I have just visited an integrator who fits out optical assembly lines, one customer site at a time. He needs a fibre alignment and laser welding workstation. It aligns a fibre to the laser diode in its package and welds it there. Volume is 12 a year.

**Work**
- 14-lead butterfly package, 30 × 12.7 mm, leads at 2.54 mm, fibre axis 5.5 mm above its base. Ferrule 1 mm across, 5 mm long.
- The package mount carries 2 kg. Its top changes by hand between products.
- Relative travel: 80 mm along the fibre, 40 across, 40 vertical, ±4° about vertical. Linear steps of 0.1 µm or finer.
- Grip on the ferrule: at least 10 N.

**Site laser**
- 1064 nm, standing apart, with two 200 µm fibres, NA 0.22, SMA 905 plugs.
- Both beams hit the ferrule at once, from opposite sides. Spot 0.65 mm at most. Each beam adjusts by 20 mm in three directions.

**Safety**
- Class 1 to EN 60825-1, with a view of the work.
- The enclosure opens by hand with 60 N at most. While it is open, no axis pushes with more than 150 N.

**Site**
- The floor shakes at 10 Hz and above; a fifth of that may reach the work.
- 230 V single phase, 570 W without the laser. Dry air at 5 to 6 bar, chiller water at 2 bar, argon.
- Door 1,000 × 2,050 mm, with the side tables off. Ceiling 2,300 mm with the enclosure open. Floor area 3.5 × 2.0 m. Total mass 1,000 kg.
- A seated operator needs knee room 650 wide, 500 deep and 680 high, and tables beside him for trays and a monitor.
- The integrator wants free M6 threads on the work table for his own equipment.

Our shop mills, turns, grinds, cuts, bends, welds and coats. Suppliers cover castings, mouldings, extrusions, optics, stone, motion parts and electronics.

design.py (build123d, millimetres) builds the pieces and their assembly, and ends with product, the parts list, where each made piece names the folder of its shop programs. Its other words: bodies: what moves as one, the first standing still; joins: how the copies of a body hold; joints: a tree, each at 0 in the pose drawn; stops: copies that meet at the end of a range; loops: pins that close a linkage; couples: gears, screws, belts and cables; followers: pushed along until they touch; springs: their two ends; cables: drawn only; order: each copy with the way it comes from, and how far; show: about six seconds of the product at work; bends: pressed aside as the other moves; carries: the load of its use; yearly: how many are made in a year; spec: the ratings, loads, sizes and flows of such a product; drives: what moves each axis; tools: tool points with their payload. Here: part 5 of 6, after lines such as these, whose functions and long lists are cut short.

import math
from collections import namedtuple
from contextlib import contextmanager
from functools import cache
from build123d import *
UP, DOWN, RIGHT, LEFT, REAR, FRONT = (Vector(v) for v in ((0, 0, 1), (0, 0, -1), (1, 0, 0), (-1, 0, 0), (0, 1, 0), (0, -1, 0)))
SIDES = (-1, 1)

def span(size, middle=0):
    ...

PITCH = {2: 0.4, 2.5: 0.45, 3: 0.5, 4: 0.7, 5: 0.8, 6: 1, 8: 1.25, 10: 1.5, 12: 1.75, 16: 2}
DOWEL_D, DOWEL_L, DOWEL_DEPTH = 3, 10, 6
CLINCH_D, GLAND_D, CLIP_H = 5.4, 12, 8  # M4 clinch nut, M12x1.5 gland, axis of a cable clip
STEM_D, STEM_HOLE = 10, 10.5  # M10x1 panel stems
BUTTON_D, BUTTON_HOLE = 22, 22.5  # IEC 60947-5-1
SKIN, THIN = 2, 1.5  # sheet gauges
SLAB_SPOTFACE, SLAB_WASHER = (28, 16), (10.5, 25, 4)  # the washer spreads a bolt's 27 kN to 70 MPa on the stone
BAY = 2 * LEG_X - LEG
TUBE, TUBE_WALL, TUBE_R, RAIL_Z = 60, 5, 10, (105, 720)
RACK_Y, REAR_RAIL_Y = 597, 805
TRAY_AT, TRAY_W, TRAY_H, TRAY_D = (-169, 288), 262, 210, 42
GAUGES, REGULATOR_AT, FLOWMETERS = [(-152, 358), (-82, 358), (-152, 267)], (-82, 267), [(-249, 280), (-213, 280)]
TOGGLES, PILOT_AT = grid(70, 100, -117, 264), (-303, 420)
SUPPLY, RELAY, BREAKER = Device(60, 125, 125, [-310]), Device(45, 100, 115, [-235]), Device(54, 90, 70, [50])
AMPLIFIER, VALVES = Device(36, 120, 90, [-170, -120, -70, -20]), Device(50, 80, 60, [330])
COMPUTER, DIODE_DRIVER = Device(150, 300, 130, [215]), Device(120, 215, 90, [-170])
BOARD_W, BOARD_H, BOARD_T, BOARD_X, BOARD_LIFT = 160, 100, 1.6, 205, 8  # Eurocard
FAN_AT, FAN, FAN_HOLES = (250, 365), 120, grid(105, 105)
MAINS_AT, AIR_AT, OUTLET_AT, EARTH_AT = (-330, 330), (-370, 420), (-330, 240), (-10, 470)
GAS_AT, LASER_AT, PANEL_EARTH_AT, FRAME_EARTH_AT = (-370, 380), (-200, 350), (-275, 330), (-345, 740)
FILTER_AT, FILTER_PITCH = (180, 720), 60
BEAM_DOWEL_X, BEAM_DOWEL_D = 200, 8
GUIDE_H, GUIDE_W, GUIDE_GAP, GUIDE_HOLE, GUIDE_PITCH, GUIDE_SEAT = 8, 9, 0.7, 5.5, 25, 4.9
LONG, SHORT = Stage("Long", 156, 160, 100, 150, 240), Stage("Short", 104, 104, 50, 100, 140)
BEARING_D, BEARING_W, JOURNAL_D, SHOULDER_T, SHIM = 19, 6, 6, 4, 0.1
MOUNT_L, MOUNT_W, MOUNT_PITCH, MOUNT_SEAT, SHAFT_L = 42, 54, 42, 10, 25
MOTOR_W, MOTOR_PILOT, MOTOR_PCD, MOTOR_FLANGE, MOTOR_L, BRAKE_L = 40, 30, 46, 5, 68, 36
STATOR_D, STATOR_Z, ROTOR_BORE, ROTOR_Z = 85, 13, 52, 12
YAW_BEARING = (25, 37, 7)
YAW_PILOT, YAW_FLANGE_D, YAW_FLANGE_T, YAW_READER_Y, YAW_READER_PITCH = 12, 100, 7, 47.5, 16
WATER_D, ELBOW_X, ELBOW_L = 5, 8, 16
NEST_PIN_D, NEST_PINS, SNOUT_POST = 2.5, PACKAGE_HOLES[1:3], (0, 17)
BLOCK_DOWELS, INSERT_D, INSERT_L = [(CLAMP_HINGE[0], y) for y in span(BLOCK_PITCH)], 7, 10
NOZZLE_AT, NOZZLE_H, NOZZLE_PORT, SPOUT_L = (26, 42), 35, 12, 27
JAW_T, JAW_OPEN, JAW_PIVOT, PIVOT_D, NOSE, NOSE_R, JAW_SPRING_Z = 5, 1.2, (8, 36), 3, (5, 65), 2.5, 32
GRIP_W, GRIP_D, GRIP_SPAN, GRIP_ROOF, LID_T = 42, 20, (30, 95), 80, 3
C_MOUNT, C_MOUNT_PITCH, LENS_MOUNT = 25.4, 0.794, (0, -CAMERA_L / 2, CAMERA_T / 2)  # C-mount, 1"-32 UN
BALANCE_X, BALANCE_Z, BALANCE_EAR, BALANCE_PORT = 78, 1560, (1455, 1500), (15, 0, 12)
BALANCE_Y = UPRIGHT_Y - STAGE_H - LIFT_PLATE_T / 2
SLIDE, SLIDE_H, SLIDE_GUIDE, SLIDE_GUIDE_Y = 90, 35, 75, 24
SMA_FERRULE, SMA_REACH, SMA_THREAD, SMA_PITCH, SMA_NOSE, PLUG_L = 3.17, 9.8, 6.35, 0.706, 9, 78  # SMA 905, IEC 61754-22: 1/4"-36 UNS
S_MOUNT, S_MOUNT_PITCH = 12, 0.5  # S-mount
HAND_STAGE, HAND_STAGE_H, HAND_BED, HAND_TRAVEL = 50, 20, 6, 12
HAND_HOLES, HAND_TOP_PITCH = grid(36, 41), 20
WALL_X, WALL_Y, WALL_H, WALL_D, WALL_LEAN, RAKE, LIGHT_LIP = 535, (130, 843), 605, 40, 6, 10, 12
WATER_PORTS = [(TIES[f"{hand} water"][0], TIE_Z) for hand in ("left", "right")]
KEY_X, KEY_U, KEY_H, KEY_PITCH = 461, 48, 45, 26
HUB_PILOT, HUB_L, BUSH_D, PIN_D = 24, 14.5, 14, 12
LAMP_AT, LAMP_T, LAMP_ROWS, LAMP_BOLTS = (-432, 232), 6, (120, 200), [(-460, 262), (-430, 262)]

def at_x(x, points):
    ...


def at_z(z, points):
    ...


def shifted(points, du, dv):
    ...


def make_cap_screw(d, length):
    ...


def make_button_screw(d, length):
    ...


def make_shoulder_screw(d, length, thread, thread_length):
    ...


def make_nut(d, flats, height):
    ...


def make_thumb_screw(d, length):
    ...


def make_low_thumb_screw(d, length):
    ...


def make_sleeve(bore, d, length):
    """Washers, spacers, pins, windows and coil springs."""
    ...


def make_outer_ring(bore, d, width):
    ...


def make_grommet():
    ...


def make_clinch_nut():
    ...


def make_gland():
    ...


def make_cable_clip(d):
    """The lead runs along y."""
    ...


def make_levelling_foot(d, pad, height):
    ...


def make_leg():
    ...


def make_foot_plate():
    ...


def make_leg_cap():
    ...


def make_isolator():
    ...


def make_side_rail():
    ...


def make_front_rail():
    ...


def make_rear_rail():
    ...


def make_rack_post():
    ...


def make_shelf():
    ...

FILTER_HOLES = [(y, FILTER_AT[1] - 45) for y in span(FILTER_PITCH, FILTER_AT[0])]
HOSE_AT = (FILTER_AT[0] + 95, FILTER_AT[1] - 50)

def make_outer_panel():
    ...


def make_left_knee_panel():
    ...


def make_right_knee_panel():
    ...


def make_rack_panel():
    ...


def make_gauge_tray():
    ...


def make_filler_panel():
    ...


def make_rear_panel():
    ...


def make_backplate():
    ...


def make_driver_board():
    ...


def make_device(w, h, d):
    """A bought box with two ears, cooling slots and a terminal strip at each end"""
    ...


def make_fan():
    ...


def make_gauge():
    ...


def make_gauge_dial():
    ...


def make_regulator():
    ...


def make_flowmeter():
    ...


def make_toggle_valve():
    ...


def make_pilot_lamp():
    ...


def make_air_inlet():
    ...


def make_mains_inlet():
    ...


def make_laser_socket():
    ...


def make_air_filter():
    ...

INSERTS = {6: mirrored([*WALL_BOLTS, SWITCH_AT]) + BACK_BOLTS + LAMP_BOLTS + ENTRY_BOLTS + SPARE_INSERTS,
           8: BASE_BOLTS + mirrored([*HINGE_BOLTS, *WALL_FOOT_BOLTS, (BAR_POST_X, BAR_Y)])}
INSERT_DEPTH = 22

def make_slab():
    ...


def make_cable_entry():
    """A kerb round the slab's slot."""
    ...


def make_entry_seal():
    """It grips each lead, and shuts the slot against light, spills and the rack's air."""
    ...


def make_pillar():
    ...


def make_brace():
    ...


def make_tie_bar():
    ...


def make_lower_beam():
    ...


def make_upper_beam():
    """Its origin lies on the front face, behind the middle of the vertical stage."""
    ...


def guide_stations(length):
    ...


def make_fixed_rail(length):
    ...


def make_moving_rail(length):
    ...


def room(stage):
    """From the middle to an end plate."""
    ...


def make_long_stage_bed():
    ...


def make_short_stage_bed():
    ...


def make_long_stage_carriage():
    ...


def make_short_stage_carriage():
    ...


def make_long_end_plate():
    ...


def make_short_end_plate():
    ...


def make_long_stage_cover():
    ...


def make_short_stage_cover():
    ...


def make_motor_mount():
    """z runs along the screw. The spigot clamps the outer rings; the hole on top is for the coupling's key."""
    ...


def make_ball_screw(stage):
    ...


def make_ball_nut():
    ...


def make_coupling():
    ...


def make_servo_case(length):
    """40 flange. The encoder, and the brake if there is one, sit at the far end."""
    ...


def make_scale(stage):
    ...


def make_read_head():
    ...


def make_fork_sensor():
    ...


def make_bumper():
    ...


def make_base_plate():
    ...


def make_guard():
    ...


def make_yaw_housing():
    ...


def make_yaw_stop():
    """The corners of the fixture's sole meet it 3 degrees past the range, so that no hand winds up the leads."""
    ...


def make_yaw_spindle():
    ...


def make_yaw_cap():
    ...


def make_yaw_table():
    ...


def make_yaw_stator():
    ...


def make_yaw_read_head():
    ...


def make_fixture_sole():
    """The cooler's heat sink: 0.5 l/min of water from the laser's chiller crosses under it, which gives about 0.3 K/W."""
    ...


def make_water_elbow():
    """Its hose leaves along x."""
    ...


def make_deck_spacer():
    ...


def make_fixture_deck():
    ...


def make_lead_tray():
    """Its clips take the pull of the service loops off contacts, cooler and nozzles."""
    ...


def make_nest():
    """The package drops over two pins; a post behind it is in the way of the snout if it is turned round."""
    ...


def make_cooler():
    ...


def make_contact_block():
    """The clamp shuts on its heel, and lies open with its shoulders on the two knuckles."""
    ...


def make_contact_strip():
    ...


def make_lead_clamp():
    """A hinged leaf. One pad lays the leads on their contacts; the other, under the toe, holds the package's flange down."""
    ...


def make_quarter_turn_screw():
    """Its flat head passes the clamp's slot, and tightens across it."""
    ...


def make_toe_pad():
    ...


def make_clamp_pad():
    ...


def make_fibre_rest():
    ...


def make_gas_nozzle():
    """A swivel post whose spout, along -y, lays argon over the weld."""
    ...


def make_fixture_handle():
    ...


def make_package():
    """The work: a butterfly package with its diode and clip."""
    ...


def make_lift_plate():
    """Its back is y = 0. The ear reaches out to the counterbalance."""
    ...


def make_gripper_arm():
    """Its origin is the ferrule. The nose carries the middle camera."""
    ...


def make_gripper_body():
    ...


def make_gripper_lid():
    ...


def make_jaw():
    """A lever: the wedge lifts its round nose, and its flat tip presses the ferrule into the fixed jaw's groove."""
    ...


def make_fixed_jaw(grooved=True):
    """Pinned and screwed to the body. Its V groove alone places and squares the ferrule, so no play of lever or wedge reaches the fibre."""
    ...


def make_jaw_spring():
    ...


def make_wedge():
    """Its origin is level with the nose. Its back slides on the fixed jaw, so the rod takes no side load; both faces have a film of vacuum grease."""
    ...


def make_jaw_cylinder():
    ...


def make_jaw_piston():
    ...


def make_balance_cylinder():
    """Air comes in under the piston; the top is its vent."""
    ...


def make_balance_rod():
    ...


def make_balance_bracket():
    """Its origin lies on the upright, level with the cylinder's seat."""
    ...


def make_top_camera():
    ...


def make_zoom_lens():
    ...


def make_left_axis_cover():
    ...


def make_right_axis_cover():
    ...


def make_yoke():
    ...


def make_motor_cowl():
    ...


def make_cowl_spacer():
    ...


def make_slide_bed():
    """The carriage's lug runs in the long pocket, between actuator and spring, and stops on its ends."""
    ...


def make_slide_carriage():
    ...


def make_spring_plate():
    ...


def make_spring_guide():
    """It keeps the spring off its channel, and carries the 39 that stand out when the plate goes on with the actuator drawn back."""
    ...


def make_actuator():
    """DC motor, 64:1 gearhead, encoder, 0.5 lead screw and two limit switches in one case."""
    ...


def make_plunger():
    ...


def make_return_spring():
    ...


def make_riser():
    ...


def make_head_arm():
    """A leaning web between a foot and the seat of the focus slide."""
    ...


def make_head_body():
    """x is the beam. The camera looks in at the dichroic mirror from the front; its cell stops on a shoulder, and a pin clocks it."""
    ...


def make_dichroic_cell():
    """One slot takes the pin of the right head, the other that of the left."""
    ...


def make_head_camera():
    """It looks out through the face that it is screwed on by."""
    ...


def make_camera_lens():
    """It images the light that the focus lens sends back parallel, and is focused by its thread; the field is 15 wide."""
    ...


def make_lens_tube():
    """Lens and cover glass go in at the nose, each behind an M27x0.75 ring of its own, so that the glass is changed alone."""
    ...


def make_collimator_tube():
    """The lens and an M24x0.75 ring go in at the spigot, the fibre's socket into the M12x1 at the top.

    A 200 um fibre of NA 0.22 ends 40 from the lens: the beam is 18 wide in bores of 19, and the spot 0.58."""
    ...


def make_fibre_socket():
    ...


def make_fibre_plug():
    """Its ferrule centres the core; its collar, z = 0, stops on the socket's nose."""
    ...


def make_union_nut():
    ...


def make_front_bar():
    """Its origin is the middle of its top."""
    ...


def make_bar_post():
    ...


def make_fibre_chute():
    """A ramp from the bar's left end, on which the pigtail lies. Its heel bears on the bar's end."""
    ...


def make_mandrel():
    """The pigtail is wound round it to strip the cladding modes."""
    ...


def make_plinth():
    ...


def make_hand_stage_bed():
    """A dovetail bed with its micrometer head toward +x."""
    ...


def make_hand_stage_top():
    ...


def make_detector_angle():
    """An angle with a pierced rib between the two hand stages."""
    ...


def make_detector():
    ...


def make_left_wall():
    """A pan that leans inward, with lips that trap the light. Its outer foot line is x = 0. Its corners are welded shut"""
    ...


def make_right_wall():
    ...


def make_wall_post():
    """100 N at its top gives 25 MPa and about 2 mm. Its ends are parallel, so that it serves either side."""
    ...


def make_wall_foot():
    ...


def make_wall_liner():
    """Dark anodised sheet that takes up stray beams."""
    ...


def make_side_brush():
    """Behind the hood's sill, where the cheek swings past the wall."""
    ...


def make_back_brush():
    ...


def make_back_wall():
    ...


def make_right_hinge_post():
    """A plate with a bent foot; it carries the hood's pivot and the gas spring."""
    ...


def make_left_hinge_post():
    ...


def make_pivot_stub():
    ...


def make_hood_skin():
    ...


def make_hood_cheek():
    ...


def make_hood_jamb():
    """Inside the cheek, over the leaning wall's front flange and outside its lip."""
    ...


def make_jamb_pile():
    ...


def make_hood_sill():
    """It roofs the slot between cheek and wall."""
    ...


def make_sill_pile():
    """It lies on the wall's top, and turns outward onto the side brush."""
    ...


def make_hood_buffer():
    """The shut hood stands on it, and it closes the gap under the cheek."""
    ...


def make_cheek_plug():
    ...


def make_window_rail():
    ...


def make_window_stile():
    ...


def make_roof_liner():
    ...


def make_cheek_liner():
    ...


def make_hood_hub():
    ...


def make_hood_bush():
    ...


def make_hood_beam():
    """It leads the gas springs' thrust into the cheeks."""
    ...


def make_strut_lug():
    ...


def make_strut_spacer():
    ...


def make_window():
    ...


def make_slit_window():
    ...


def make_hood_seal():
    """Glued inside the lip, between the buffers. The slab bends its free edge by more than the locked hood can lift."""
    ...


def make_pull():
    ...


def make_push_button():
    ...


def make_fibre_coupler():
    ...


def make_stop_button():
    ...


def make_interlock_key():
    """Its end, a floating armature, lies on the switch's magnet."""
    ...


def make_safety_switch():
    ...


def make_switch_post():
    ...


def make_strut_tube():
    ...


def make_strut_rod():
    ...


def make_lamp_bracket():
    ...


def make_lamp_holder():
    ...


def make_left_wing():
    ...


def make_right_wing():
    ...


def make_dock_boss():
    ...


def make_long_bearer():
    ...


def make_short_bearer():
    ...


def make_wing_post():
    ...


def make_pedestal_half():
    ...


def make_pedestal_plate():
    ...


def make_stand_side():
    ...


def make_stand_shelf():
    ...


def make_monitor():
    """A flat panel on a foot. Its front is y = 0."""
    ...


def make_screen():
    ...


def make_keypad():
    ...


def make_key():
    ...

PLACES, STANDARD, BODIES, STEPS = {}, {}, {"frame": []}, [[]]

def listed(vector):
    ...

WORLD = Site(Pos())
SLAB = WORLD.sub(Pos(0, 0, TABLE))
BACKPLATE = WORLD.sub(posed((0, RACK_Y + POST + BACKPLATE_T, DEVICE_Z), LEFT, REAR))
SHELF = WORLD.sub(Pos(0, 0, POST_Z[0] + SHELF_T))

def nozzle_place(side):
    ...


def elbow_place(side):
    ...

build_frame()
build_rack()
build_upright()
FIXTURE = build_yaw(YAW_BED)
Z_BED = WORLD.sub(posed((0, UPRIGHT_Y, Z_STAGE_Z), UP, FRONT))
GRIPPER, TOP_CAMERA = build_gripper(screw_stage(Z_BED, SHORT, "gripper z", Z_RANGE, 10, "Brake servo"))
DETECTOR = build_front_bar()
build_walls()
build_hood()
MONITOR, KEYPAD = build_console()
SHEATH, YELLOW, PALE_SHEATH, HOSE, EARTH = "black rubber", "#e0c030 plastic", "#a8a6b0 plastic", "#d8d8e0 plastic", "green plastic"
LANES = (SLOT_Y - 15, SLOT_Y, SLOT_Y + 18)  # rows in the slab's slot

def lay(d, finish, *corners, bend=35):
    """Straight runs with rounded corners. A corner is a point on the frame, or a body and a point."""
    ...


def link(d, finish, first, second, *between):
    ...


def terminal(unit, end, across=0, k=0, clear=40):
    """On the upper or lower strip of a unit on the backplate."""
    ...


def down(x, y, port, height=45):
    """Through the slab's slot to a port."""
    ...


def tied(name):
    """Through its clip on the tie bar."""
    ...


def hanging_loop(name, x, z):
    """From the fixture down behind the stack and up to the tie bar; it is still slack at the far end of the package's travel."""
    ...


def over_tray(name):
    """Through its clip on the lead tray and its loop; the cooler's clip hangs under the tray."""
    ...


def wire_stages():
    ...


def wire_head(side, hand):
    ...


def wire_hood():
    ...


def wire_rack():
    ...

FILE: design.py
def pipe_air():
    def stem(point, across=0, clear=22):
        return WORLD.port((point[0] + across, RACK_Y + TRAY_D - SKIN + 16, point[1]), REAR, clear)

    def from_filter(k):
        x, y = THIN - BAY / 2 + 36 - 14 * k, HOSE_AT[0] + 4 - 8 * k
        return [*WORLD.port((x, FILTER_AT[0] + FILTER_PITCH / 2 + 20, FILTER_AT[1]), REAR, y - FILTER_AT[0] - FILTER_PITCH / 2 - 20), (x, y, HOSE_AT[1]),
                (-435 - 15 * k, y, HOSE_AT[1]), (-435 - 15 * k, 680, 420 - 100 * k)]

    def inlet(point):
        return WORLD.port((point[0], REAR_RAIL_Y + TUBE / 2 + SKIN - 16, point[1]), FRONT, 140)

    (gas_toggle, main_toggle, balance_toggle, jaw_toggle), (main_gauge, jaw_gauge, balance_gauge) = TOGGLES, GAUGES
    lay(6, SHEATH, *from_filter(0), *inlet(AIR_AT)[::-1], bend=20)
    lay(6, SHEATH, *from_filter(1), *stem(main_toggle, -2, 27)[::-1], bend=20)
    for first, second in ((main_toggle, main_gauge), (main_gauge, jaw_toggle), (jaw_toggle, jaw_gauge), (balance_toggle, REGULATOR_AT),
                          (REGULATOR_AT, balance_gauge), (gas_toggle, FLOWMETERS[1])):
        link(4, HOSE, stem(first, 2.5), stem(second, -2.5))
    for first, second in ((main_gauge, balance_toggle), (gas_toggle, FLOWMETERS[0])):
        link(4, HOSE, stem((first[0], first[1] - 3), 0, 28), stem(second, -2.5, 28))
    link(4, HOSE, stem(jaw_gauge, 2.5, 60), terminal(VALVES, -1, 0, clear=160))
    lay(4, SHEATH, *GRIPPER.port((0, 0, GRIP_SPAN[1] + 24), UP, 22), GRIPPER.pin((32, 0, GRIP_SPAN[1] + 46)), (36, 430, 1195), *tied("jaws"),
        *down(186, LANES[1], terminal(VALVES, 1, 10, clear=70)), bend=16)
    lay(4, SHEATH, *WORLD.sub(Pos(BALANCE_X, BALANCE_Y, BALANCE_Z)).port(BALANCE_PORT, RIGHT, 16), (92, 428, 1750), (100, 480, 1760), (110, 540, 1680),
        (90, 690, 1250), *down(8, LANES[2], [*stem(balance_gauge, 2.5, 80), (8, LANES[2], 350)]), bend=18)
    link(4, HOSE, inlet(GAS_AT), stem(gas_toggle, -2.5, 18), (-300, 670, 220))
    for side, hand, meter in zip(SIDES, ("left", "right"), FLOWMETERS):
        lane = 90 + 4 * side
        lay(4, SHEATH, FIXTURE.sub(nozzle_place(side)).pin((0, 3.5, NOZZLE_PORT)), *over_tray(f"{hand} gas"),
            *down(lane, LANES[2], [*stem(meter, 2.5, 66 - 4 * side), (lane, LANES[2], 340)]), bend=16)


def pipe_water():
    for side, hand, (x, z) in zip(SIDES, ("left", "right"), WATER_PORTS):
        mouth = (elbow_place(side) * Pos(ELBOW_L, 0, ELBOW_X)).position
        lay(4, SHEATH, FIXTURE.pin(mouth), *hanging_loop(f"{hand} water", mouth.X, mouth.Z)[:-1], (x, WALL_Y[1] + SKIN - 16, z), bend=20)


wire_stages()
wire_head(-1, "left")
wire_head(1, "right")
wire_hood()
wire_rack()
pipe_air()
pipe_water()


# ======== Pieces

def made(material, finish, *names, **words):
    return {name: {"folder": name.lower().replace(" ", "_"), "material": material, "finish": finish, **words} for name in names}


def bought(description, material, finish, grams, threads=()):
    return {"bought": description, "material": material, "finish": finish, "grams": grams, **({"threads": list(threads)} if threads else {})}


def threads(d, points, way, length, male=False, pitch=None):
    return [{"male": male, "d": d, "pitch": pitch or PITCH[d], "from": listed(Vector(p)), "to": listed(Vector(p) + way * length)} for p in points]


ALUMINIUM, SHEET_ALUMINIUM, STEEL, SHEET_STEEL, BRASS = "aluminium 6061-T6", "aluminium 5052-H32", "mild steel S235", "steel DC01", "brass C360"
WHITE, PALE, LILAC, DARK = "#f0eeea paint", "#cfcdd6 paint", "#b4b3c2 paint", "#26282a paint"
BLACK, GREY, SLATE, BRIGHT = "#1b1c1f anodised aluminium", "#7d7e8a anodised aluminium", "#4a4b55 anodised aluminium", "aluminium"

PIECES = {
    **made(STEEL, WHITE, "Leg", "Foot plate", "Leg cap", "Side rail", "Front rail", "Rear rail", "Rack post", "Shelf", "Dock boss", "Wing post"),
    **made(STEEL, LILAC, "Long bearer", "Short bearer"),
    **made(SHEET_STEEL, PALE, "Outer panel", "Left knee panel", "Right knee panel", "Rack panel", "Gauge tray", "Filler panel", "Rear panel"),
    **made(SHEET_STEEL, WHITE, "Left wall", "Right wall", "Pedestal half", "Pedestal plate", "Stand side", "Stand shelf"),
    **made(SHEET_STEEL, DARK, "Dark pedestal half", folder="pedestal_half"),
    **made(SHEET_STEEL, DARK, "Back wall"),
    **made(SHEET_STEEL, LILAC, "Left wing", "Right wing"),
    **made(STEEL, DARK, "Left hinge post", "Right hinge post", "Lamp bracket", "Wall post", "Wall foot"),
    **made(SHEET_ALUMINIUM, WHITE, "Hood skin", "Hood cheek", "Hood jamb", "Hood sill", "Strut lug"),
    **made(ALUMINIUM, WHITE, "Hood hub", "Hood beam", "Window rail", "Window stile"),
    **made(SHEET_ALUMINIUM, SLATE, "Wall liner", "Roof liner", "Cheek liner"),
    **made(SHEET_ALUMINIUM, BRIGHT, "Backplate", "Motor cowl", "Long stage cover", "Short stage cover"),
    **made(SHEET_ALUMINIUM, GREY, "Guard", "Spring plate"),
    **made(SHEET_ALUMINIUM, BLACK, "Yaw stop", "Lead tray"),
    **made(SHEET_ALUMINIUM, "#1b1c1f paint", "Left axis cover", "Right axis cover"),
    **made(ALUMINIUM, GREY, "Lower beam", "Upper beam", "Head arm", "Base plate", "Slide bed"),
    **made(ALUMINIUM, SLATE, "Pillar", "Brace"),
    **made(ALUMINIUM, BLACK, "Riser", "Long stage bed", "Short stage bed", "Long stage carriage", "Short stage carriage", "Long end plate",
           "Short end plate", "Motor mount", "Yaw housing", "Yaw table", "Deck spacer", "Gripper arm", "Balance bracket", "Head body", "Lens tube",
           "Bar post", "Cowl spacer", "Tie bar", "Pivot stub"),
    **made(ALUMINIUM, BRIGHT, "Slide carriage", "Lift plate", "Gripper body", "Gripper lid", "Yoke", "Collimator tube", "Front bar", "Fibre chute",
           "Mandrel", "Plinth", "Detector angle", "Fixture handle", "Switch post", "Strut spacer"),
    **made("stainless steel 303", "stainless steel", "Yaw spindle", "Yaw cap"),
    **made("stainless steel 420", "stainless steel", "Jaw", "Fixed jaw"),
    **made("phosphor bronze", "bronze", "Wedge"),
    **made(BRASS, "gold", "Fixture sole", "Fixture deck", "Lead clamp", "Fibre rest"),
    **made(BRASS, "brass", "Spring guide"),
    **made("copper", "gold", "Nest"),
    **made("phenolic laminate", "#d8c890 plastic", "Contact block"),
    **made("silicone", "white rubber", "Clamp pad", "Toe pad"),
    **made("rubber", "black rubber", "Hood buffer"),
    **made("spring steel", "steel", "Return spring", "Jaw spring"),
    **made("FR4", "green", "Driver board"),
    **STANDARD,
    "Cap screw M16x50": {"bought": "ISO4762 M16x50", "finish": "blackened steel"},
    "Button screw M5x8": {"bought": "ISO7380 M5x8", "finish": "blackened steel"},
    "Button screw M8x12": {"bought": "ISO7380 M8x12", "finish": "chrome"},
    **{name: {"bought": norm} for name, norm in (
        ("Foot nut", "ISO4032 M16"), ("Stem nut", "ISO4035 M10x1"), ("Lock nut", "ISO4035 M6x0.75"), ("Beam dowel", "ISO2338 8x24"),
        ("Glide nut", "ISO4032 M6"), ("Earth nut", "ISO4032 M4"), ("Dowel", "ISO2338 3x10"), ("Cell pin", "ISO2338 3x12"),
        ("Nest dowel", "ISO2338 3x14"), ("Long dowel", "ISO2338 3x30"), ("Nest pin", "ISO2338 2.5x8"), ("Insulating washer", "NYLON M3"),
        ("Strut nut", "ISO4032 M8"), ("Bearer nut", "ISO7040 M8"), ("Clinch nut", "CLINCH M4"), ("Gland", "GLAND M12"), ("Gland nut", "ISO4035 M12x1.5"),
        ("Flag pin", "ISO2338 3x14"), ("Jaw pivot", "ISO2338 3x12"), ("Bumper", "FOOT 8x3"), ("Screw bearing outer ring", "BEARING 626"),
        ("Screw bearing inner ring", "BEARING 626"), ("Yaw bearing outer ring", "BEARING 6805"), ("Yaw bearing inner ring", "BEARING 6805"))},
    "Slab": bought("granite surface plate 1100 x 850 x 130 with bonded inserts", "granite", "#303236 paint", 355000,
                   [t for d, points in INSERTS.items() for t in threads(d, at_z(0, points), DOWN, INSERT_DEPTH)]),
    "Slab washer": bought("heavy washer DIN 7349 10.5 x 25 x 4", "steel", "zinc steel", 13),
    "Cable entry": bought("split cable entry frame 400 x 50 with sealing inserts", "PA6-GF30", "black plastic", 330),
    "Entry seal": bought("split cable entry frame 400 x 50 with sealing inserts", "rubber EPDM", "black rubber", 220),
    "Isolator": bought("sealed pneumatic isolator 200 kg, 3 Hz", "aluminium", "black paint", 1100),
    "Levelling foot": bought("levelling foot M16 x 80", "steel", "zinc steel", 520, threads(16, [(0, 0, 23)], UP, 57, True)),
    "Glide": bought("levelling glide M6 x 40", "steel", "zinc steel", 25, threads(6, [(0, 0, 9)], UP, 31, True)),
    "Power supply": bought("power supply 230 V to 24 V 20 A, at least 90% efficient, with eight fused outputs", "aluminium", "aluminium", 1200),
    "Safety relay": bought("safety relay 24 V, two circuits of two channels each, with monitored reset, lock and status outputs", "ABS", "yellow plastic", 350),
    "Servo amplifier": bought("servo amplifier 24 V 5 A, 15 A peak, with safely limited torque and speed", "aluminium", "blue paint", 450),
    "Drive contactor": bought("twin safety contactor 24 V 25 A", "ABS", "grey plastic", 450),
    "Valve block": bought("solenoid valve block 24 V 1 W with pressure switch", "aluminium", "aluminium", 400),
    "Computer": bought("industrial computer 24 V 60 W with motion card and frame grabber", "aluminium", "black paint", 5500),
    "Diode driver": bought("diode and cooler controller 24 V 30 W with optical power meter", "aluminium", "grey paint", 2200),
    "Board spacer": bought("nylon spacer 3.2 x 6 x 8", "PA6", "white plastic", 0.2),
    "Toothed washer": bought("toothed lock washer DIN 6798 A 4.3", "steel", "zinc steel", 0.14),
    "Earth tag": bought("ring terminal M4", "brass", "brass", 1),
    "Fan": bought("fan 120 x 25, 24 V 3 W", "PBT-GF30", "black plastic", 160, threads(4, at_z(0, FAN_HOLES), UP, 25)),
    "Mains inlet": bought("mains inlet 230 V 10 A with switch and fuse", "PA6", "black plastic", 70, threads(BUTTON_D, [(0, 0, 0)], DOWN, 28, True, 1.5)),
    "Laser socket": bought("keyed panel socket, 12 poles", "zinc", "nickel", 45, threads(BUTTON_D, [(0, 0, 0)], DOWN, 28, True, 1.5)),
    **{f"Cable clip {d}": bought(f"self-adhesive cable clip {d}", "PA6", "black plastic", 1) for d in range(2, 7)},
    "Gas nozzle": bought("swivel gas nozzle M5", "stainless steel", "stainless steel", 12, threads(5, [(0, 0, 0)], DOWN, 7, True)),
    "Screw shim": bought("shim ring DIN 988 13 x 19 x 0.1", "steel", "steel", 0.12),
    "Yaw shim": bought("shim ring 33 x 37 x 0.1", "steel", "steel", 0.17),
    "Ring nut": bought("ring nut M22x1.5", "PA6", "black plastic", 3, threads(BUTTON_D, [(0, 0, 0)], UP, 6, pitch=1.5)),
    "Grommet": bought("grommet 32 x 24", "rubber", "black rubber", 3),
    **{name: bought(*words, threads(STEM_D, [(0, 0, 0)], DOWN, 16, True, 1)) for name, *words in (
        ("Gauge", "pressure gauge 54, 10 bar", "steel", "dark grey paint", 90), ("Regulator", "precision regulator 7 bar", "zinc", "black plastic", 180),
        ("Flowmeter", "argon flowmeter with needle valve", "acrylic", "#34363c plastic", 130),
        ("Toggle valve", "toggle air valve 3/2", "brass", "black paint", 35), ("Pilot lamp", "pilot lamp 24 V 0.5 W", "PC", "#50505c plastic", 8),
        ("Air inlet", "bulkhead push-in fitting 6", "brass", "nickel", 15), ("Gas inlet", "bulkhead push-in fitting 4", "brass", "nickel", 15),
        ("Water port", "bulkhead push-in fitting 4", "brass", "nickel", 15))},
    "Gauge dial": bought("pressure gauge 54, 10 bar", "aluminium", "white paint", 5),
    "Air filter": bought("air filter and mist separator 10 bar", "aluminium", "black paint", 620,
                         threads(6, at_x(0, shifted(FILTER_HOLES, -FILTER_AT[0], -FILTER_AT[1])), RIGHT, 12)),
    **{f"Fixed rail {n}": bought(f"crossed roller slide guide VR3-{n}", "steel", "steel", n / 2) for n in (SLIDE_GUIDE, SHORT.guide, LONG.guide)},
    **{f"Moving rail {n}": bought(f"crossed roller slide guide VR3-{n}", "steel", "steel", 0.45 * n,
                                  threads(4, [(x, GUIDE_HOLE, 0) for x in guide_stations(n)], UP, GUIDE_H)) for n in (SLIDE_GUIDE, SHORT.guide, LONG.guide)},
    **{f"{s.name} ball screw": bought(f"preloaded ball screw 8 x 1, travel {s.travel}", "steel", "steel", round(0.9 * room(s)),
                                      threads(JOURNAL_D, [(0, 0, room(s) + SHOULDER_T + 10.5)], UP, 7.5, True, 0.75)) for s in (LONG, SHORT)},
    **{f"{s.name} ball nut": bought(f"preloaded ball screw 8 x 1, travel {s.travel}", "steel", "steel", 24) for s in (LONG, SHORT)},
    **{f"{s.name} scale": bought(f"glass scale 20 um pitch, {s.travel + 20} long", "glass", "chrome", 3) for s in (LONG, SHORT)},
    "Read head": bought("linear encoder read head 5 V, 50 nm", "aluminium", "grey paint", 12),
    "Fork sensor": bought("fork light barrier 5 V", "PC", "blue plastic", 2),
    "Coupling": bought("bellows coupling 16 x 20 with clamp hubs 5 and 8", "aluminium", "aluminium", 9),
    "Servo case": bought("servo motor 24 V 30 W 0.095 N m with encoder", "aluminium", "black paint", 320),
    "Servo shaft": bought("servo motor 24 V 30 W 0.095 N m with encoder", "steel", "steel", 21),
    "Brake servo case": bought("servo motor 24 V 30 W 0.095 N m with encoder and brake", "aluminium", "black paint", 520),
    "Brake servo shaft": bought("servo motor 24 V 30 W 0.095 N m with encoder and brake", "steel", "steel", 21),
    "Yaw stator": bought("frameless torque motor 85 x 13, 24 V 5 A 1.4 N m", "steel", "copper", 340),
    "Yaw rotor": bought("frameless torque motor 85 x 13, 24 V 5 A 1.4 N m", "steel", "steel", 100),
    "Grating ring": bought("encoder grating ring 100 x 84", "stainless steel", "chrome", 18),
    "Yaw read head": bought("rotary encoder read head 5 V", "aluminium", "grey paint", 3),
    "Cooler": bought("Peltier cooler 30 x 30, 8 V 2 A", "ceramic", "white paint", 14),
    "Contact strip": bought("spring contact strip, 7 pins at 2.54, with two locating pegs", "brass", "gold", 1),
    "Package": {**bought("14-lead butterfly laser package with clip and ferrule", "steel", "gold", 9), "prop": True},
    "Deck thumb screw": bought("knurled thumb screw M4x35", "brass", "brass", 12, threads(4, [(0, 0, -15)], DOWN, 20, True)),
    "Nest thumb screw": bought("low knurled thumb screw M3x16, head 12 x 2.5", "stainless steel", "stainless steel", 3,
                               threads(3, [(0, 0, 0)], DOWN, 16, True)),
    "Clamp thumb screw": bought("quarter-turn thumb screw M4x16", "stainless steel", "stainless steel", 5, threads(4, [(0, 0, -3)], DOWN, 13, True)),
    "Latch insert": bought("knurled bond-in insert M4, 7 x 10", "brass", "brass", 2, threads(4, [(0, 0, 0)], UP, INSERT_L)),
    "Water elbow": bought("swivel push-in elbow M6 for a hose of 4", "brass", "nickel", 9, threads(6, [(0, 0, 0)], DOWN, 6, True)),
    "Fibre clamp screw": bought("knurled thumb screw DIN 464 M6x12", "stainless steel", "stainless steel", 30, threads(6, [(0, 0, 0)], DOWN, 12, True)),
    "Clamp washer": bought("nylon washer 6.4 x 22 x 2", "PA6", "white plastic", 1),
    "Actuator": bought("linear actuator 25 mm, DC servo motor 24 V 3 W with encoder and limit switches", "aluminium", "black paint", 125),
    "Actuator plunger": bought("linear actuator 25 mm, DC servo motor 24 V 3 W with encoder and limit switches", "steel", "steel", 8),
    "Thrust pad": bought("pot magnet 6 x 4 with a hardened face", "steel", "nickel", 0.9),
    "Jaw cylinder": bought("air cylinder 6 x 5, spring return", "brass", "nickel", 14, threads(8, [(0, 0, 0)], DOWN, 10, True)),
    "Jaw piston": bought("air cylinder 6 x 5, spring return", "stainless steel", "steel", 3,
                         threads(3, [(0, 0, NOSE[1] + 6 - GRIP_SPAN[1])], UP, 7, True)),
    "Balance cylinder": bought("low-friction air cylinder 16 x 54 with ball-jointed rod", "stainless steel", "chrome", 140,
                               threads(12, [(0, 0, 0)], DOWN, 12, True)),
    "Balance rod": bought("low-friction air cylinder 16 x 54 with ball-jointed rod", "stainless steel", "steel", 25,
                          threads(5, [(0, 0, BALANCE_EAR[1] - 10 - BALANCE_Z)], UP, 14, True)),
    "Dichroic cell": bought("dichroic mirror 1064 nm at 45 degrees, in a slotted cell 24 x 30", "aluminium", "black paint", 20),
    "Focus lens": bought("lens 25.4, f 115, coated for 1064 nm", "glass", "clear", 7),
    "Cover glass": bought("cover glass 25.4 x 2.5", "glass", "clear", 3),
    "Collimator lens": bought("aspheric lens 22, f 40, coated for 1064 nm", "glass", "clear", 5),
    "Lens ring": bought("lens retaining ring M27x0.75", "aluminium", "black paint", 2, threads(27, [(0, 0, 0)], UP, 3, True, 0.75)),
    "Collimator ring": bought("lens retaining ring M24x0.75", "aluminium", "black paint", 1, threads(24, [(0, 0, 0)], UP, 3, True, 0.75)),
    "Fibre socket": bought("SMA 905 fibre receptacle M12x1", "stainless steel", "chrome", 10,
                           threads(12, [(0, 0, 0)], DOWN, 8, True, 1) + threads(SMA_THREAD, [(0, 0, SMA_NOSE)], DOWN, 7, True, SMA_PITCH)),
    "Fibre plug": bought("high-power SMA 905 plug of a 200 um delivery fibre", "stainless steel", "chrome", 60),
    "Union nut": bought("high-power SMA 905 plug of a 200 um delivery fibre", "stainless steel", "chrome", 2,
                        threads(SMA_THREAD, [(0, 0, -5)], UP, 7, pitch=SMA_PITCH)),
    "Fibre coupler": bought("bulkhead coupler for a 200 um delivery fibre", "stainless steel", "chrome", 110,
                            threads(BUTTON_D, [(0, 0, 0)], DOWN, 28, True, 1.5)),
    "Head camera": bought("flat CCD camera 12 V 2 W with S-mount and electronic crosshair", "aluminium", "#d4d2dc paint", 170,
                          threads(S_MOUNT, [(0, 0, 0)], UP, 12, pitch=S_MOUNT_PITCH)),
    "Camera lens": bought("S-mount lens f 35 with a 1064 nm blocking filter", "aluminium", "black paint", 7,
                          threads(S_MOUNT, [(0, 0, -2)], UP, 10, True, S_MOUNT_PITCH)),
    "Top camera": bought("CCD camera 12 V 2 W with zoom lens", "aluminium", "#d4d2dc paint", 170, threads(C_MOUNT, [LENS_MOUNT], REAR, 5, pitch=C_MOUNT_PITCH)),
    "Zoom lens": bought("CCD camera 12 V 2 W with zoom lens", "aluminium", "black paint", 90, threads(C_MOUNT, [(0, 0, 0)], DOWN, 4, True, C_MOUNT_PITCH)),
    "Hand stage bed": bought("dovetail slide 50 x 50 with micrometer screw, travel 12", "aluminium", "aluminium", 110),
    "Hand stage top": bought("dovetail slide 50 x 50 with micrometer screw, travel 12", "aluminium", "aluminium", 35,
                             threads(3, [(0, y, HAND_STAGE_H) for y in span(HAND_TOP_PITCH)], DOWN, 7)),
    "Detector": bought("InGaAs photodetector with FC socket", "stainless steel", "stainless steel", 25),
    "Safety switch": bought("coded safety switch 24 V 5 W, two channels, with a 500 N lock magnet; it reads shut only when locked", "zinc", "chrome", 220),
    "Interlock key": bought("coded armature for a locking switch", "PA6", "black plastic", 200, threads(4, [(0, y, 0) for y in span(KEY_PITCH)], DOWN, 10)),
    "Lamp holder": bought("tube work lamp 24 V 6 W", "aluminium", "black paint", 180, threads(4, [(0, 0, z) for z in LAMP_ROWS], FRONT, 10)),
    "Lamp tube": bought("tube work lamp 24 V 6 W", "glass", "white plastic", 70),
    "Window": bought("laser safety window 540 x 330 x 5, OD 6 at 1064 nm", "acrylic", "#202428 plastic", 1060),
    "Slit window": bought("laser safety window 280 x 90 x 5, OD 6 at 1064 nm", "acrylic", "#202428 plastic", 150),
    "Hood seal": bought("self-adhesive rubber strip 6 thick", "rubber EPDM", "black rubber", 330),
    **{name: bought("self-adhesive black brush pile 7 x 6 with a light-tight fin", "felt", "black rubber", 8) for name in ("Jamb pile", "Sill pile")},
    "Side brush": bought("self-adhesive black brush pile 14 x 18 with a light-tight fin", "felt", "black rubber", 8),
    "Back brush": bought("self-adhesive black brush pile 14 x 14 with a light-tight fin", "felt", "black rubber", 40),
    "Felt ring": bought("self-adhesive black felt ring 28.5 x 50 x 3", "felt", "black rubber", 1),
    "Cheek plug": bought("blanking plug 22", "aluminium", WHITE, 15, threads(BUTTON_D, [(0, 0, 0)], DOWN, 9, True, 1.5)),
    "Pull": bought("flush pull 110 x 40", "ABS", "black plastic", 25),
    "Hood bush": bought("flanged polymer bush 12 x 14 x 15", "PA6", "grey plastic", 1),
    "Hood pin": bought("shoulder screw ISO 7379 12 x 16 M10", "steel", "blackened steel", 40, threads(10, [(0, 0, 0)], DOWN, 16, True)),
    "Strut pin": bought("shoulder screw ISO 7379 10 x 20 M8", "steel", "blackened steel", 27, threads(8, [(0, 0, 0)], DOWN, 13, True)),
    "Strut tube": bought("friction gas spring 150 N, stroke 250, 50 N of friction, damped both ways", "steel", "black paint", 480),
    "Strut rod": bought("friction gas spring 150 N, stroke 250, 50 N of friction, damped both ways", "steel", "chrome", 300),
    **{f"{colour} button": bought(f"{colour.lower()} push button 22, 24 V", "PC", f"{colour.lower()} plastic", 25,
                                  threads(BUTTON_D, [(0, 0, 0)], DOWN, 28, True, 1.5)) for colour in ("Red", "Yellow", "Grey")},
    "Stop button": bought("emergency stop button 40, two break contacts", "PC", "#a02820 plastic", 60,
                          threads(BUTTON_D, [(0, 0, 0)], DOWN, 28, True, 1.5)),
    "Stop collar": bought("emergency stop collar 60", "PC", "yellow plastic", 10),
    "Monitor": bought("flat monitor 20 inch 230 V 30 W", "ABS", "#1c1d1e plastic", 3200),
    "Screen": bought("flat monitor 20 inch 230 V 30 W", "glass", "#5c6260 plastic", 1300),
    "Keypad": bought("laser remote keypad 24 V with a two-channel stop key", "ABS", "#2c2e32 plastic", 1500),
    "Key": bought("laser remote keypad 24 V with a two-channel stop key", "ABS", "white plastic", 3),
    "Stop key": bought("laser remote keypad 24 V with a two-channel stop key", "ABS", "#70282a plastic", 3),
}

if __name__ == "__main__":
    assembly = Compound(children=[
        *[at * make_leg() for at in PLACES["Leg"]],  # Leg
        *[at * make_side_rail() for at in PLACES["Side rail"]],  # Side rail
        *[at * make_dock_boss() for at in PLACES["Dock boss"]],  # Dock boss
        *[at * make_foot_plate() for at in PLACES["Foot plate"]],  # Foot plate
        *[at * make_leg_cap() for at in PLACES["Leg cap"]],  # Leg cap
        *[at * make_front_rail() for at in PLACES["Front rail"]],  # Front rail
        *[at * make_rack_post() for at in PLACES["Rack post"]],  # Rack post
        *[at * make_rear_rail() for at in PLACES["Rear rail"]],  # Rear rail
        PLACES["Shelf"][0] * make_shelf(),  # Shelf-1
        *[at * make_levelling_foot(16, 80, 80) for at in PLACES["Levelling foot"]],  # Levelling foot
        *[at * make_nut(16, 24, 14.8) for at in PLACES["Foot nut"]],  # Foot nut
        *[at * make_isolator() for at in PLACES["Isolator"]],  # Isolator
        PLACES["Computer"][0] * make_device(*COMPUTER[:3]),  # Computer-1
        PLACES["Diode driver"][0] * make_device(*DIODE_DRIVER[:3]),  # Diode driver-1
        *[at * make_sleeve(4.3, 8, 0.5) for at in PLACES["Toothed washer"]],  # Toothed washer
        *[at * make_sleeve(4.3, 12, 1) for at in PLACES["Earth tag"]],  # Earth tag
        PLACES["Backplate"][0] * make_backplate(),  # Backplate-1
        PLACES["Power supply"][0] * make_device(*SUPPLY[:3]),  # Power supply-1
        PLACES["Safety relay"][0] * make_device(*RELAY[:3]),  # Safety relay-1
        *[at * make_device(*AMPLIFIER[:3]) for at in PLACES["Servo amplifier"]],  # Servo amplifier
        PLACES["Drive contactor"][0] * make_device(*BREAKER[:3]),  # Drive contactor-1
        PLACES["Valve block"][0] * make_device(*VALVES[:3]),  # Valve block-1
        *[at * make_sleeve(3.2, 6, BOARD_LIFT) for at in PLACES["Board spacer"]],  # Board spacer
        PLACES["Driver board"][0] * make_driver_board(),  # Driver board-1
        PLACES["Left knee panel"][0] * make_left_knee_panel(),  # Left knee panel-1
        PLACES["Grommet"][0] * make_grommet(),  # Grommet-1
        PLACES["Air filter"][0] * make_air_filter(),  # Air filter-1
        PLACES["Rack panel"][0] * make_rack_panel(),  # Rack panel-1
        PLACES["Gauge tray"][0] * make_gauge_tray(),  # Gauge tray-1
        *[at * make_gauge() for at in PLACES["Gauge"]],  # Gauge
        *[at * make_gauge_dial() for at in PLACES["Gauge dial"]],  # Gauge dial
        *[at * make_nut(STEM_D, 16, 5) for at in PLACES["Stem nut"]],  # Stem nut
        PLACES["Regulator"][0] * make_regulator(),  # Regulator-1
        *[at * make_flowmeter() for at in PLACES["Flowmeter"]],  # Flowmeter
        *[at * make_toggle_valve() for at in PLACES["Toggle valve"]],  # Toggle valve
        PLACES["Pilot lamp"][0] * make_pilot_lamp(),  # Pilot lamp-1
        PLACES["Filler panel"][0] * make_filler_panel(),  # Filler panel-1
        PLACES["Rear panel"][0] * make_rear_panel(),  # Rear panel-1
        PLACES["Fan"][0] * make_fan(),  # Fan-1
        PLACES["Mains inlet"][0] * make_mains_inlet(),  # Mains inlet-1
        *[at * make_nut(BUTTON_D, 27, 6) for at in PLACES["Ring nut"]],  # Ring nut
        PLACES["Air inlet"][0] * make_air_inlet(),  # Air inlet-1
        PLACES["Earth nut"][0] * make_nut(4, 7, 3.2),  # Earth nut-1
        PLACES["Gas inlet"][0] * make_air_inlet(),  # Gas inlet-1
        *[at * make_air_inlet() for at in PLACES["Water port"]],  # Water port
        PLACES["Laser socket"][0] * make_laser_socket(),  # Laser socket-1
        *[at * make_gland() for at in PLACES["Gland"]],  # Gland
        *[at * make_nut(GLAND_D, 18, 6) for at in PLACES["Gland nut"]],  # Gland nut
        PLACES["Right knee panel"][0] * make_right_knee_panel(),  # Right knee panel-1
        *[at * make_outer_panel() for at in PLACES["Outer panel"]],  # Outer panel
        PLACES["Slab"][0] * make_slab(),  # Slab-1
        PLACES["Cable entry"][0] * make_cable_entry(),  # Cable entry-1
        PLACES["Entry seal"][0] * make_entry_seal(),  # Entry seal-1
        *[at * make_pillar() for at in PLACES["Pillar"]],  # Pillar
        *[at * make_brace() for at in PLACES["Brace"]],  # Brace
        *[at * make_riser() for at in PLACES["Riser"]],  # Riser
        *[at * make_sleeve(*SLAB_WASHER) for at in PLACES["Slab washer"]],  # Slab washer
        PLACES["Lower beam"][0] * make_lower_beam(),  # Lower beam-1
        *[at * make_sleeve(0, BEAM_DOWEL_D, 24) for at in PLACES["Beam dowel"]],  # Beam dowel
        PLACES["Upper beam"][0] * make_upper_beam(),  # Upper beam-1
        *[at * make_cable_clip(6) for at in PLACES["Cable clip 6"]],  # Cable clip 6
        PLACES["Tie bar"][0] * make_tie_bar(),  # Tie bar-1
        *[at * make_cable_clip(4) for at in PLACES["Cable clip 4"]],  # Cable clip 4
        *[at * make_cable_clip(3) for at in PLACES["Cable clip 3"]],  # Cable clip 3
        *[at * make_cable_clip(5) for at in PLACES["Cable clip 5"]],  # Cable clip 5
        *[at * make_cable_clip(2) for at in PLACES["Cable clip 2"]],  # Cable clip 2
        *[at * make_sleeve(0, DOWEL_D, DOWEL_L) for at in PLACES["Dowel"]],  # Dowel
        *[at * make_slide_bed() for at in PLACES["Slide bed"]],  # Slide bed
        *[at * make_fixed_rail(SLIDE_GUIDE) for at in PLACES["Fixed rail 75"]],  # Fixed rail 75
        *[at * make_moving_rail(SLIDE_GUIDE) for at in PLACES["Moving rail 75"]],  # Moving rail 75
        *[at * make_actuator() for at in PLACES["Actuator"]],  # Actuator
        *[at * make_plunger() for at in PLACES["Actuator plunger"]],  # Actuator plunger
        *[at * make_slide_carriage() for at in PLACES["Slide carriage"]],  # Slide carriage
        *[at * make_sleeve(0, 6, 4) for at in PLACES["Thrust pad"]],  # Thrust pad
        *[at * make_return_spring() for at in PLACES["Return spring"]],  # Return spring
        *[at * make_spring_plate() for at in PLACES["Spring plate"]],  # Spring plate
        *[at * make_spring_guide() for at in PLACES["Spring guide"]],  # Spring guide
        *[at * make_head_arm() for at in PLACES["Head arm"]],  # Head arm
        *[at * make_head_body() for at in PLACES["Head body"]],  # Head body
        *[at * make_sleeve(0, DOWEL_D, 12) for at in PLACES["Cell pin"]],  # Cell pin
        *[at * make_dichroic_cell() for at in PLACES["Dichroic cell"]],  # Dichroic cell
        *[at * make_lens_tube() for at in PLACES["Lens tube"]],  # Lens tube
        *[at * make_sleeve(0, 25.4, 6) for at in PLACES["Focus lens"]],  # Focus lens
        *[at * make_sleeve(0, 25.4, 2.5) for at in PLACES["Cover glass"]],  # Cover glass
        *[at * make_sleeve(22, 27, 3) for at in PLACES["Lens ring"]],  # Lens ring
        *[at * make_collimator_tube() for at in PLACES["Collimator tube"]],  # Collimator tube
        *[at * make_sleeve(0, 22, 6) for at in PLACES["Collimator lens"]],  # Collimator lens
        *[at * make_sleeve(19.5, 24, 3) for at in PLACES["Collimator ring"]],  # Collimator ring
        *[at * make_fibre_socket() for at in PLACES["Fibre socket"]],  # Fibre socket
        *[at * make_fibre_plug() for at in PLACES["Fibre plug"]],  # Fibre plug

        *[at * make_union_nut() for at in PLACES["Union nut"]],  # Union nut
        *[at * make_head_camera() for at in PLACES["Head camera"]],  # Head camera
        *[at * make_camera_lens() for at in PLACES["Camera lens"]],  # Camera lens
        PLACES["Base plate"][0] * make_base_plate(),  # Base plate-1
        PLACES["Long stage bed"][0] * make_long_stage_bed(),  # Long stage bed-1
        *[at * make_read_head() for at in PLACES["Read head"]],  # Read head
        *[at * make_fork_sensor() for at in PLACES["Fork sensor"]],  # Fork sensor
        *[at * make_fixed_rail(LONG.guide) for at in PLACES["Fixed rail 150"]],  # Fixed rail 150
        *[at * make_moving_rail(LONG.guide) for at in PLACES["Moving rail 150"]],  # Moving rail 150
        PLACES["Long stage carriage"][0] * make_long_stage_carriage(),  # Long stage carriage-1
        PLACES["Long scale"][0] * make_scale(LONG),  # Long scale-1
        *[at * make_sleeve(0, DOWEL_D, 14) for at in PLACES["Flag pin"]],  # Flag pin
        PLACES["Long ball screw"][0] * make_ball_screw(LONG),  # Long ball screw-1
        PLACES["Long ball nut"][0] * make_ball_nut(),  # Long ball nut-1
        *[at * make_long_end_plate() for at in PLACES["Long end plate"]],  # Long end plate
        *[at * make_bumper() for at in PLACES["Bumper"]],  # Bumper
        *[at * make_outer_ring(10.4, BEARING_D, BEARING_W) for at in PLACES["Screw bearing outer ring"]],  # Screw bearing outer ring
        *[at * make_sleeve(JOURNAL_D, 10.2, BEARING_W) for at in PLACES["Screw bearing inner ring"]],  # Screw bearing inner ring
        *[at * make_sleeve(13, BEARING_D - 0.1, SHIM) for at in PLACES["Screw shim"]],  # Screw shim
        *[at * make_nut(6, 10, 3) for at in PLACES["Lock nut"]],  # Lock nut
        *[at * make_motor_mount() for at in PLACES["Motor mount"]],  # Motor mount
        *[at * make_coupling() for at in PLACES["Coupling"]],  # Coupling
        *[at * make_servo_case(MOTOR_L) for at in PLACES["Servo case"]],  # Servo case
        *[at * make_sleeve(0, 8, SHAFT_L + 29) for at in PLACES["Servo shaft"]],  # Servo shaft
        PLACES["Long stage cover"][0] * make_long_stage_cover(),  # Long stage cover-1
        *[at * make_short_stage_bed() for at in PLACES["Short stage bed"]],  # Short stage bed
        *[at * make_fixed_rail(SHORT.guide) for at in PLACES["Fixed rail 100"]],  # Fixed rail 100
        *[at * make_moving_rail(SHORT.guide) for at in PLACES["Moving rail 100"]],  # Moving rail 100
        *[at * make_short_stage_carriage() for at in PLACES["Short stage carriage"]],  # Short stage carriage
        *[at * make_scale(SHORT) for at in PLACES["Short scale"]],  # Short scale
        *[at * make_ball_screw(SHORT) for at in PLACES["Short ball screw"]],  # Short ball screw
        *[at * make_ball_nut() for at in PLACES["Short ball nut"]],  # Short ball nut
        *[at * make_short_end_plate() for at in PLACES["Short end plate"]],  # Short end plate
        *[at * make_short_stage_cover() for at in PLACES["Short stage cover"]],  # Short stage cover
        PLACES["Yaw housing"][0] * make_yaw_housing(),  # Yaw housing-1
        PLACES["Yaw stator"][0] * make_yaw_stator(),  # Yaw stator-1
        PLACES["Yaw read head"][0] * make_yaw_read_head(),  # Yaw read head-1
        PLACES["Yaw spindle"][0] * make_yaw_spindle(),  # Yaw spindle-1
        PLACES["Yaw table"][0] * make_yaw_table(),  # Yaw table-1
        PLACES["Grating ring"][0] * make_sleeve(84, YAW_FLANGE_D, 1),  # Grating ring-1
        PLACES["Yaw rotor"][0] * make_sleeve(ROTOR_BORE, 62, 15),  # Yaw rotor-1
        *[at * make_outer_ring(29, *YAW_BEARING[1:]) for at in PLACES["Yaw bearing outer ring"]],  # Yaw bearing outer ring
        *[at * make_sleeve(YAW_BEARING[0], 28.8, YAW_BEARING[2]) for at in PLACES["Yaw bearing inner ring"]],  # Yaw bearing inner ring
        PLACES["Yaw shim"][0] * make_sleeve(33, YAW_BEARING[1] - 0.1, SHIM),  # Yaw shim-1
        PLACES["Yaw cap"][0] * make_yaw_cap(),  # Yaw cap-1
        PLACES["Yaw stop"][0] * make_yaw_stop(),  # Yaw stop-1
        PLACES["Fixture sole"][0] * make_fixture_sole(),  # Fixture sole-1
        PLACES["Cooler"][0] * make_cooler(),  # Cooler-1
        PLACES["Nest"][0] * make_nest(),  # Nest-1
        *[at * make_water_elbow() for at in PLACES["Water elbow"]],  # Water elbow
        *[at * make_sleeve(0, DOWEL_D, 14) for at in PLACES["Nest dowel"]],  # Nest dowel
        *[at * make_sleeve(0, DOWEL_D, 30) for at in PLACES["Long dowel"]],  # Long dowel
        *[at * make_sleeve(0, NEST_PIN_D, 8) for at in PLACES["Nest pin"]],  # Nest pin
        *[at * make_sleeve(3.2, 7, 0.5) for at in PLACES["Insulating washer"]],  # Insulating washer
        *[at * make_low_thumb_screw(3, 16) for at in PLACES["Nest thumb screw"]],  # Nest thumb screw
        PLACES["Lead tray"][0] * make_lead_tray(),  # Lead tray-1
        *[at * make_deck_spacer() for at in PLACES["Deck spacer"]],  # Deck spacer
        PLACES["Fixture deck"][0] * make_fixture_deck(),  # Fixture deck-1
        *[at * make_thumb_screw(4, 35) for at in PLACES["Deck thumb screw"]],  # Deck thumb screw
        PLACES["Fixture handle"][0] * make_fixture_handle(),  # Fixture handle-1
        PLACES["Fibre rest"][0] * make_fibre_rest(),  # Fibre rest-1
        *[at * make_contact_block() for at in PLACES["Contact block"]],  # Contact block
        *[at * make_contact_strip() for at in PLACES["Contact strip"]],  # Contact strip
        *[at * make_gas_nozzle() for at in PLACES["Gas nozzle"]],  # Gas nozzle
        PLACES["Package"][0] * make_package(),  # Package-1
        *[at * make_lead_clamp() for at in PLACES["Lead clamp"]],  # Lead clamp
        *[at * make_clamp_pad() for at in PLACES["Clamp pad"]],  # Clamp pad
        *[at * make_toe_pad() for at in PLACES["Toe pad"]],  # Toe pad
        *[at * make_sleeve(4, INSERT_D, INSERT_L) for at in PLACES["Latch insert"]],  # Latch insert
        *[at * make_quarter_turn_screw() for at in PLACES["Clamp thumb screw"]],  # Clamp thumb screw
        PLACES["Brake servo case"][0] * make_servo_case(MOTOR_L + BRAKE_L),  # Brake servo case-1
        PLACES["Brake servo shaft"][0] * make_sleeve(0, 8, SHAFT_L + 29),  # Brake servo shaft-1
        PLACES["Lift plate"][0] * make_lift_plate(),  # Lift plate-1
        PLACES["Gripper arm"][0] * make_gripper_arm(),  # Gripper arm-1
        PLACES["Gripper body"][0] * make_gripper_body(),  # Gripper body-1
        *[at * make_sleeve(0, PIVOT_D, 12) for at in PLACES["Jaw pivot"]],  # Jaw pivot
        PLACES["Jaw cylinder"][0] * make_jaw_cylinder(),  # Jaw cylinder-1
        PLACES["Jaw piston"][0] * make_jaw_piston(),  # Jaw piston-1
        PLACES["Wedge"][0] * make_wedge(),  # Wedge-1
        PLACES["Fixed jaw"][0] * make_fixed_jaw(),  # Fixed jaw-1
        PLACES["Jaw"][0] * make_jaw(),  # Jaw-1
        PLACES["Jaw spring"][0] * make_jaw_spring(),  # Jaw spring-1
        PLACES["Gripper lid"][0] * make_gripper_lid(),  # Gripper lid-1
        PLACES["Top camera"][0] * make_top_camera(),  # Top camera-1
        PLACES["Zoom lens"][0] * make_zoom_lens(),  # Zoom lens-1
        PLACES["Left axis cover"][0] * make_left_axis_cover(),  # Left axis cover-1
        PLACES["Right axis cover"][0] * make_right_axis_cover(),  # Right axis cover-1
        PLACES["Yoke"][0] * make_yoke(),  # Yoke-1
        *[at * make_cowl_spacer() for at in PLACES["Cowl spacer"]],  # Cowl spacer
        PLACES["Motor cowl"][0] * make_motor_cowl(),  # Motor cowl-1
        PLACES["Balance bracket"][0] * make_balance_bracket(),  # Balance bracket-1
        PLACES["Balance cylinder"][0] * make_balance_cylinder(),  # Balance cylinder-1
        PLACES["Balance rod"][0] * make_balance_rod(),  # Balance rod-1
        PLACES["Guard"][0] * make_guard(),  # Guard-1
        *[at * make_bar_post() for at in PLACES["Bar post"]],  # Bar post
        PLACES["Front bar"][0] * make_front_bar(),  # Front bar-1
        PLACES["Fibre chute"][0] * make_fibre_chute(),  # Fibre chute-1
        *[at * make_mandrel() for at in PLACES["Mandrel"]],  # Mandrel
        *[at * make_sleeve(6.4, 22, 2) for at in PLACES["Clamp washer"]],  # Clamp washer
        *[at * make_thumb_screw(6, 12) for at in PLACES["Fibre clamp screw"]],  # Fibre clamp screw
        PLACES["Plinth"][0] * make_plinth(),  # Plinth-1
        *[at * make_hand_stage_bed() for at in PLACES["Hand stage bed"]],  # Hand stage bed
        *[at * make_hand_stage_top() for at in PLACES["Hand stage top"]],  # Hand stage top
        PLACES["Detector angle"][0] * make_detector_angle(),  # Detector angle-1
        PLACES["Detector"][0] * make_detector(),  # Detector-1
        *[at * make_switch_post() for at in PLACES["Switch post"]],  # Switch post
        *[at * make_safety_switch() for at in PLACES["Safety switch"]],  # Safety switch
        PLACES["Lamp bracket"][0] * make_lamp_bracket(),  # Lamp bracket-1
        PLACES["Lamp holder"][0] * make_lamp_holder(),  # Lamp holder-1
        PLACES["Lamp tube"][0] * make_sleeve(0, 28, 182),  # Lamp tube-1
        PLACES["Left hinge post"][0] * make_left_hinge_post(),  # Left hinge post-1
        *[at * make_strut_spacer() for at in PLACES["Strut spacer"]],  # Strut spacer
        *[at * make_strut_tube() for at in PLACES["Strut tube"]],  # Strut tube
        *[at * make_strut_rod() for at in PLACES["Strut rod"]],  # Strut rod
        *[at * make_shoulder_screw(10, 20, 8, 13) for at in PLACES["Strut pin"]],  # Strut pin
        *[at * make_nut(8, 13, 6.8) for at in PLACES["Strut nut"]],  # Strut nut
        PLACES["Left wall"][0] * make_left_wall(),  # Left wall-1
        *[at * make_clinch_nut() for at in PLACES["Clinch nut"]],  # Clinch nut
        *[at * make_wall_post() for at in PLACES["Wall post"]],  # Wall post
        *[at * make_wall_foot() for at in PLACES["Wall foot"]],  # Wall foot
        *[at * make_wall_liner() for at in PLACES["Wall liner"]],  # Wall liner
        *[at * make_sleeve(28.5, 50, 3) for at in PLACES["Felt ring"]],  # Felt ring
        *[at * make_side_brush() for at in PLACES["Side brush"]],  # Side brush
        *[at * make_pivot_stub() for at in PLACES["Pivot stub"]],  # Pivot stub
        PLACES["Right hinge post"][0] * make_right_hinge_post(),  # Right hinge post-1
        PLACES["Right wall"][0] * make_right_wall(),  # Right wall-1
        PLACES["Back wall"][0] * make_back_wall(),  # Back wall-1
        PLACES["Back brush"][0] * make_back_brush(),  # Back brush-1
        *[at * make_fibre_coupler() for at in PLACES["Fibre coupler"]],  # Fibre coupler
        PLACES["Hood skin"][0] * make_hood_skin(),  # Hood skin-1
        PLACES["Hood beam"][0] * make_hood_beam(),  # Hood beam-1
        *[at * make_strut_lug() for at in PLACES["Strut lug"]],  # Strut lug
        *[at * make_hood_cheek() for at in PLACES["Hood cheek"]],  # Hood cheek
        *[at * make_hood_hub() for at in PLACES["Hood hub"]],  # Hood hub
        *[at * make_window_rail() for at in PLACES["Window rail"]],  # Window rail
        *[at * make_window_stile() for at in PLACES["Window stile"]],  # Window stile
        *[at * make_hood_jamb() for at in PLACES["Hood jamb"]],  # Hood jamb
        *[at * make_hood_sill() for at in PLACES["Hood sill"]],  # Hood sill
        *[at * make_hood_buffer() for at in PLACES["Hood buffer"]],  # Hood buffer
        *[at * make_jamb_pile() for at in PLACES["Jamb pile"]],  # Jamb pile
        *[at * make_sill_pile() for at in PLACES["Sill pile"]],  # Sill pile
        *[at * make_cheek_plug() for at in PLACES["Cheek plug"]],  # Cheek plug
        PLACES["Roof liner"][0] * make_roof_liner(),  # Roof liner-1
        *[at * make_cheek_liner() for at in PLACES["Cheek liner"]],  # Cheek liner
        *[at * make_hood_bush() for at in PLACES["Hood bush"]],  # Hood bush
        *[at * make_pull() for at in PLACES["Pull"]],  # Pull
        PLACES["Window"][0] * make_window(),  # Window-1
        PLACES["Slit window"][0] * make_slit_window(),  # Slit window-1
        PLACES["Hood seal"][0] * make_hood_seal(),  # Hood seal-1
        PLACES["Red button"][0] * make_push_button(),  # Red button-1
        PLACES["Yellow button"][0] * make_push_button(),  # Yellow button-1
        *[at * make_push_button() for at in PLACES["Grey button"]],  # Grey button
        PLACES["Stop collar"][0] * make_sleeve(BUTTON_HOLE, 60, 4),  # Stop collar-1
        PLACES["Stop button"][0] * make_stop_button(),  # Stop button-1
        *[at * make_interlock_key() for at in PLACES["Interlock key"]],  # Interlock key
        *[at * make_shoulder_screw(PIN_D, 16, 10, 16) for at in PLACES["Hood pin"]],  # Hood pin
        PLACES["Right wing"][0] * make_right_wing(),  # Right wing-1
        *[at * make_short_bearer() for at in PLACES["Short bearer"]],  # Short bearer
        *[at * make_long_bearer() for at in PLACES["Long bearer"]],  # Long bearer
        *[at * make_pedestal_plate() for at in PLACES["Pedestal plate"]],  # Pedestal plate
        *[at * make_pedestal_half() for at in PLACES["Pedestal half"]],  # Pedestal half
        *[at * make_wing_post() for at in PLACES["Wing post"]],  # Wing post
        *[at * make_nut(6, 10, 5.2) for at in PLACES["Glide nut"]],  # Glide nut
        *[at * make_levelling_foot(6, 30, 40) for at in PLACES["Glide"]],  # Glide
        *[at * make_nut(8, 13, 9.2) for at in PLACES["Bearer nut"]],  # Bearer nut
        PLACES["Left wing"][0] * make_left_wing(),  # Left wing-1
        *[at * make_pedestal_half() for at in PLACES["Dark pedestal half"]],  # Dark pedestal half
        *[at * make_stand_side() for at in PLACES["Stand side"]],  # Stand side
        PLACES["Stand shelf"][0] * make_stand_shelf(),  # Stand shelf-1
        PLACES["Monitor"][0] * make_monitor(),  # Monitor-1
        PLACES["Screen"][0] * make_screen(),  # Screen-1
        *[at * make_key() for at in PLACES["Key"]],  # Key
        PLACES["Keypad"][0] * make_keypad(),  # Keypad-1
        PLACES["Stop key"][0] * make_key(),  # Stop key-1
        *[at * make_button_screw(3, 6) for at in PLACES["Button screw M3x6"]],  # Button screw M3x6
        *[at * make_button_screw(3, 10) for at in PLACES["Button screw M3x10"]],  # Button screw M3x10
        *[at * make_button_screw(4, 8) for at in PLACES["Button screw M4x8"]],  # Button screw M4x8
        *[at * make_button_screw(4, 10) for at in PLACES["Button screw M4x10"]],  # Button screw M4x10
        *[at * make_button_screw(4, 12) for at in PLACES["Button screw M4x12"]],  # Button screw M4x12
        *[at * make_button_screw(5, 8) for at in PLACES["Button screw M5x8"]],  # Button screw M5x8
        *[at * make_button_screw(5, 10) for at in PLACES["Button screw M5x10"]],  # Button screw M5x10
        *[at * make_button_screw(5, 12) for at in PLACES["Button screw M5x12"]],  # Button screw M5x12
        *[at * make_button_screw(6, 12) for at in PLACES["Button screw M6x12"]],  # Button screw M6x12
        *[at * make_button_screw(6, 20) for at in PLACES["Button screw M6x20"]],  # Button screw M6x20
        *[at * make_button_screw(8, 12) for at in PLACES["Button screw M8x12"]],  # Button screw M8x12
        *[at * make_button_screw(8, 16) for at in PLACES["Button screw M8x16"]],  # Button screw M8x16
        *[at * make_cap_screw(2, 6) for at in PLACES["Cap screw M2x6"]],  # Cap screw M2x6
        *[at * make_cap_screw(2.5, 8) for at in PLACES["Cap screw M2.5x8"]],  # Cap screw M2.5x8
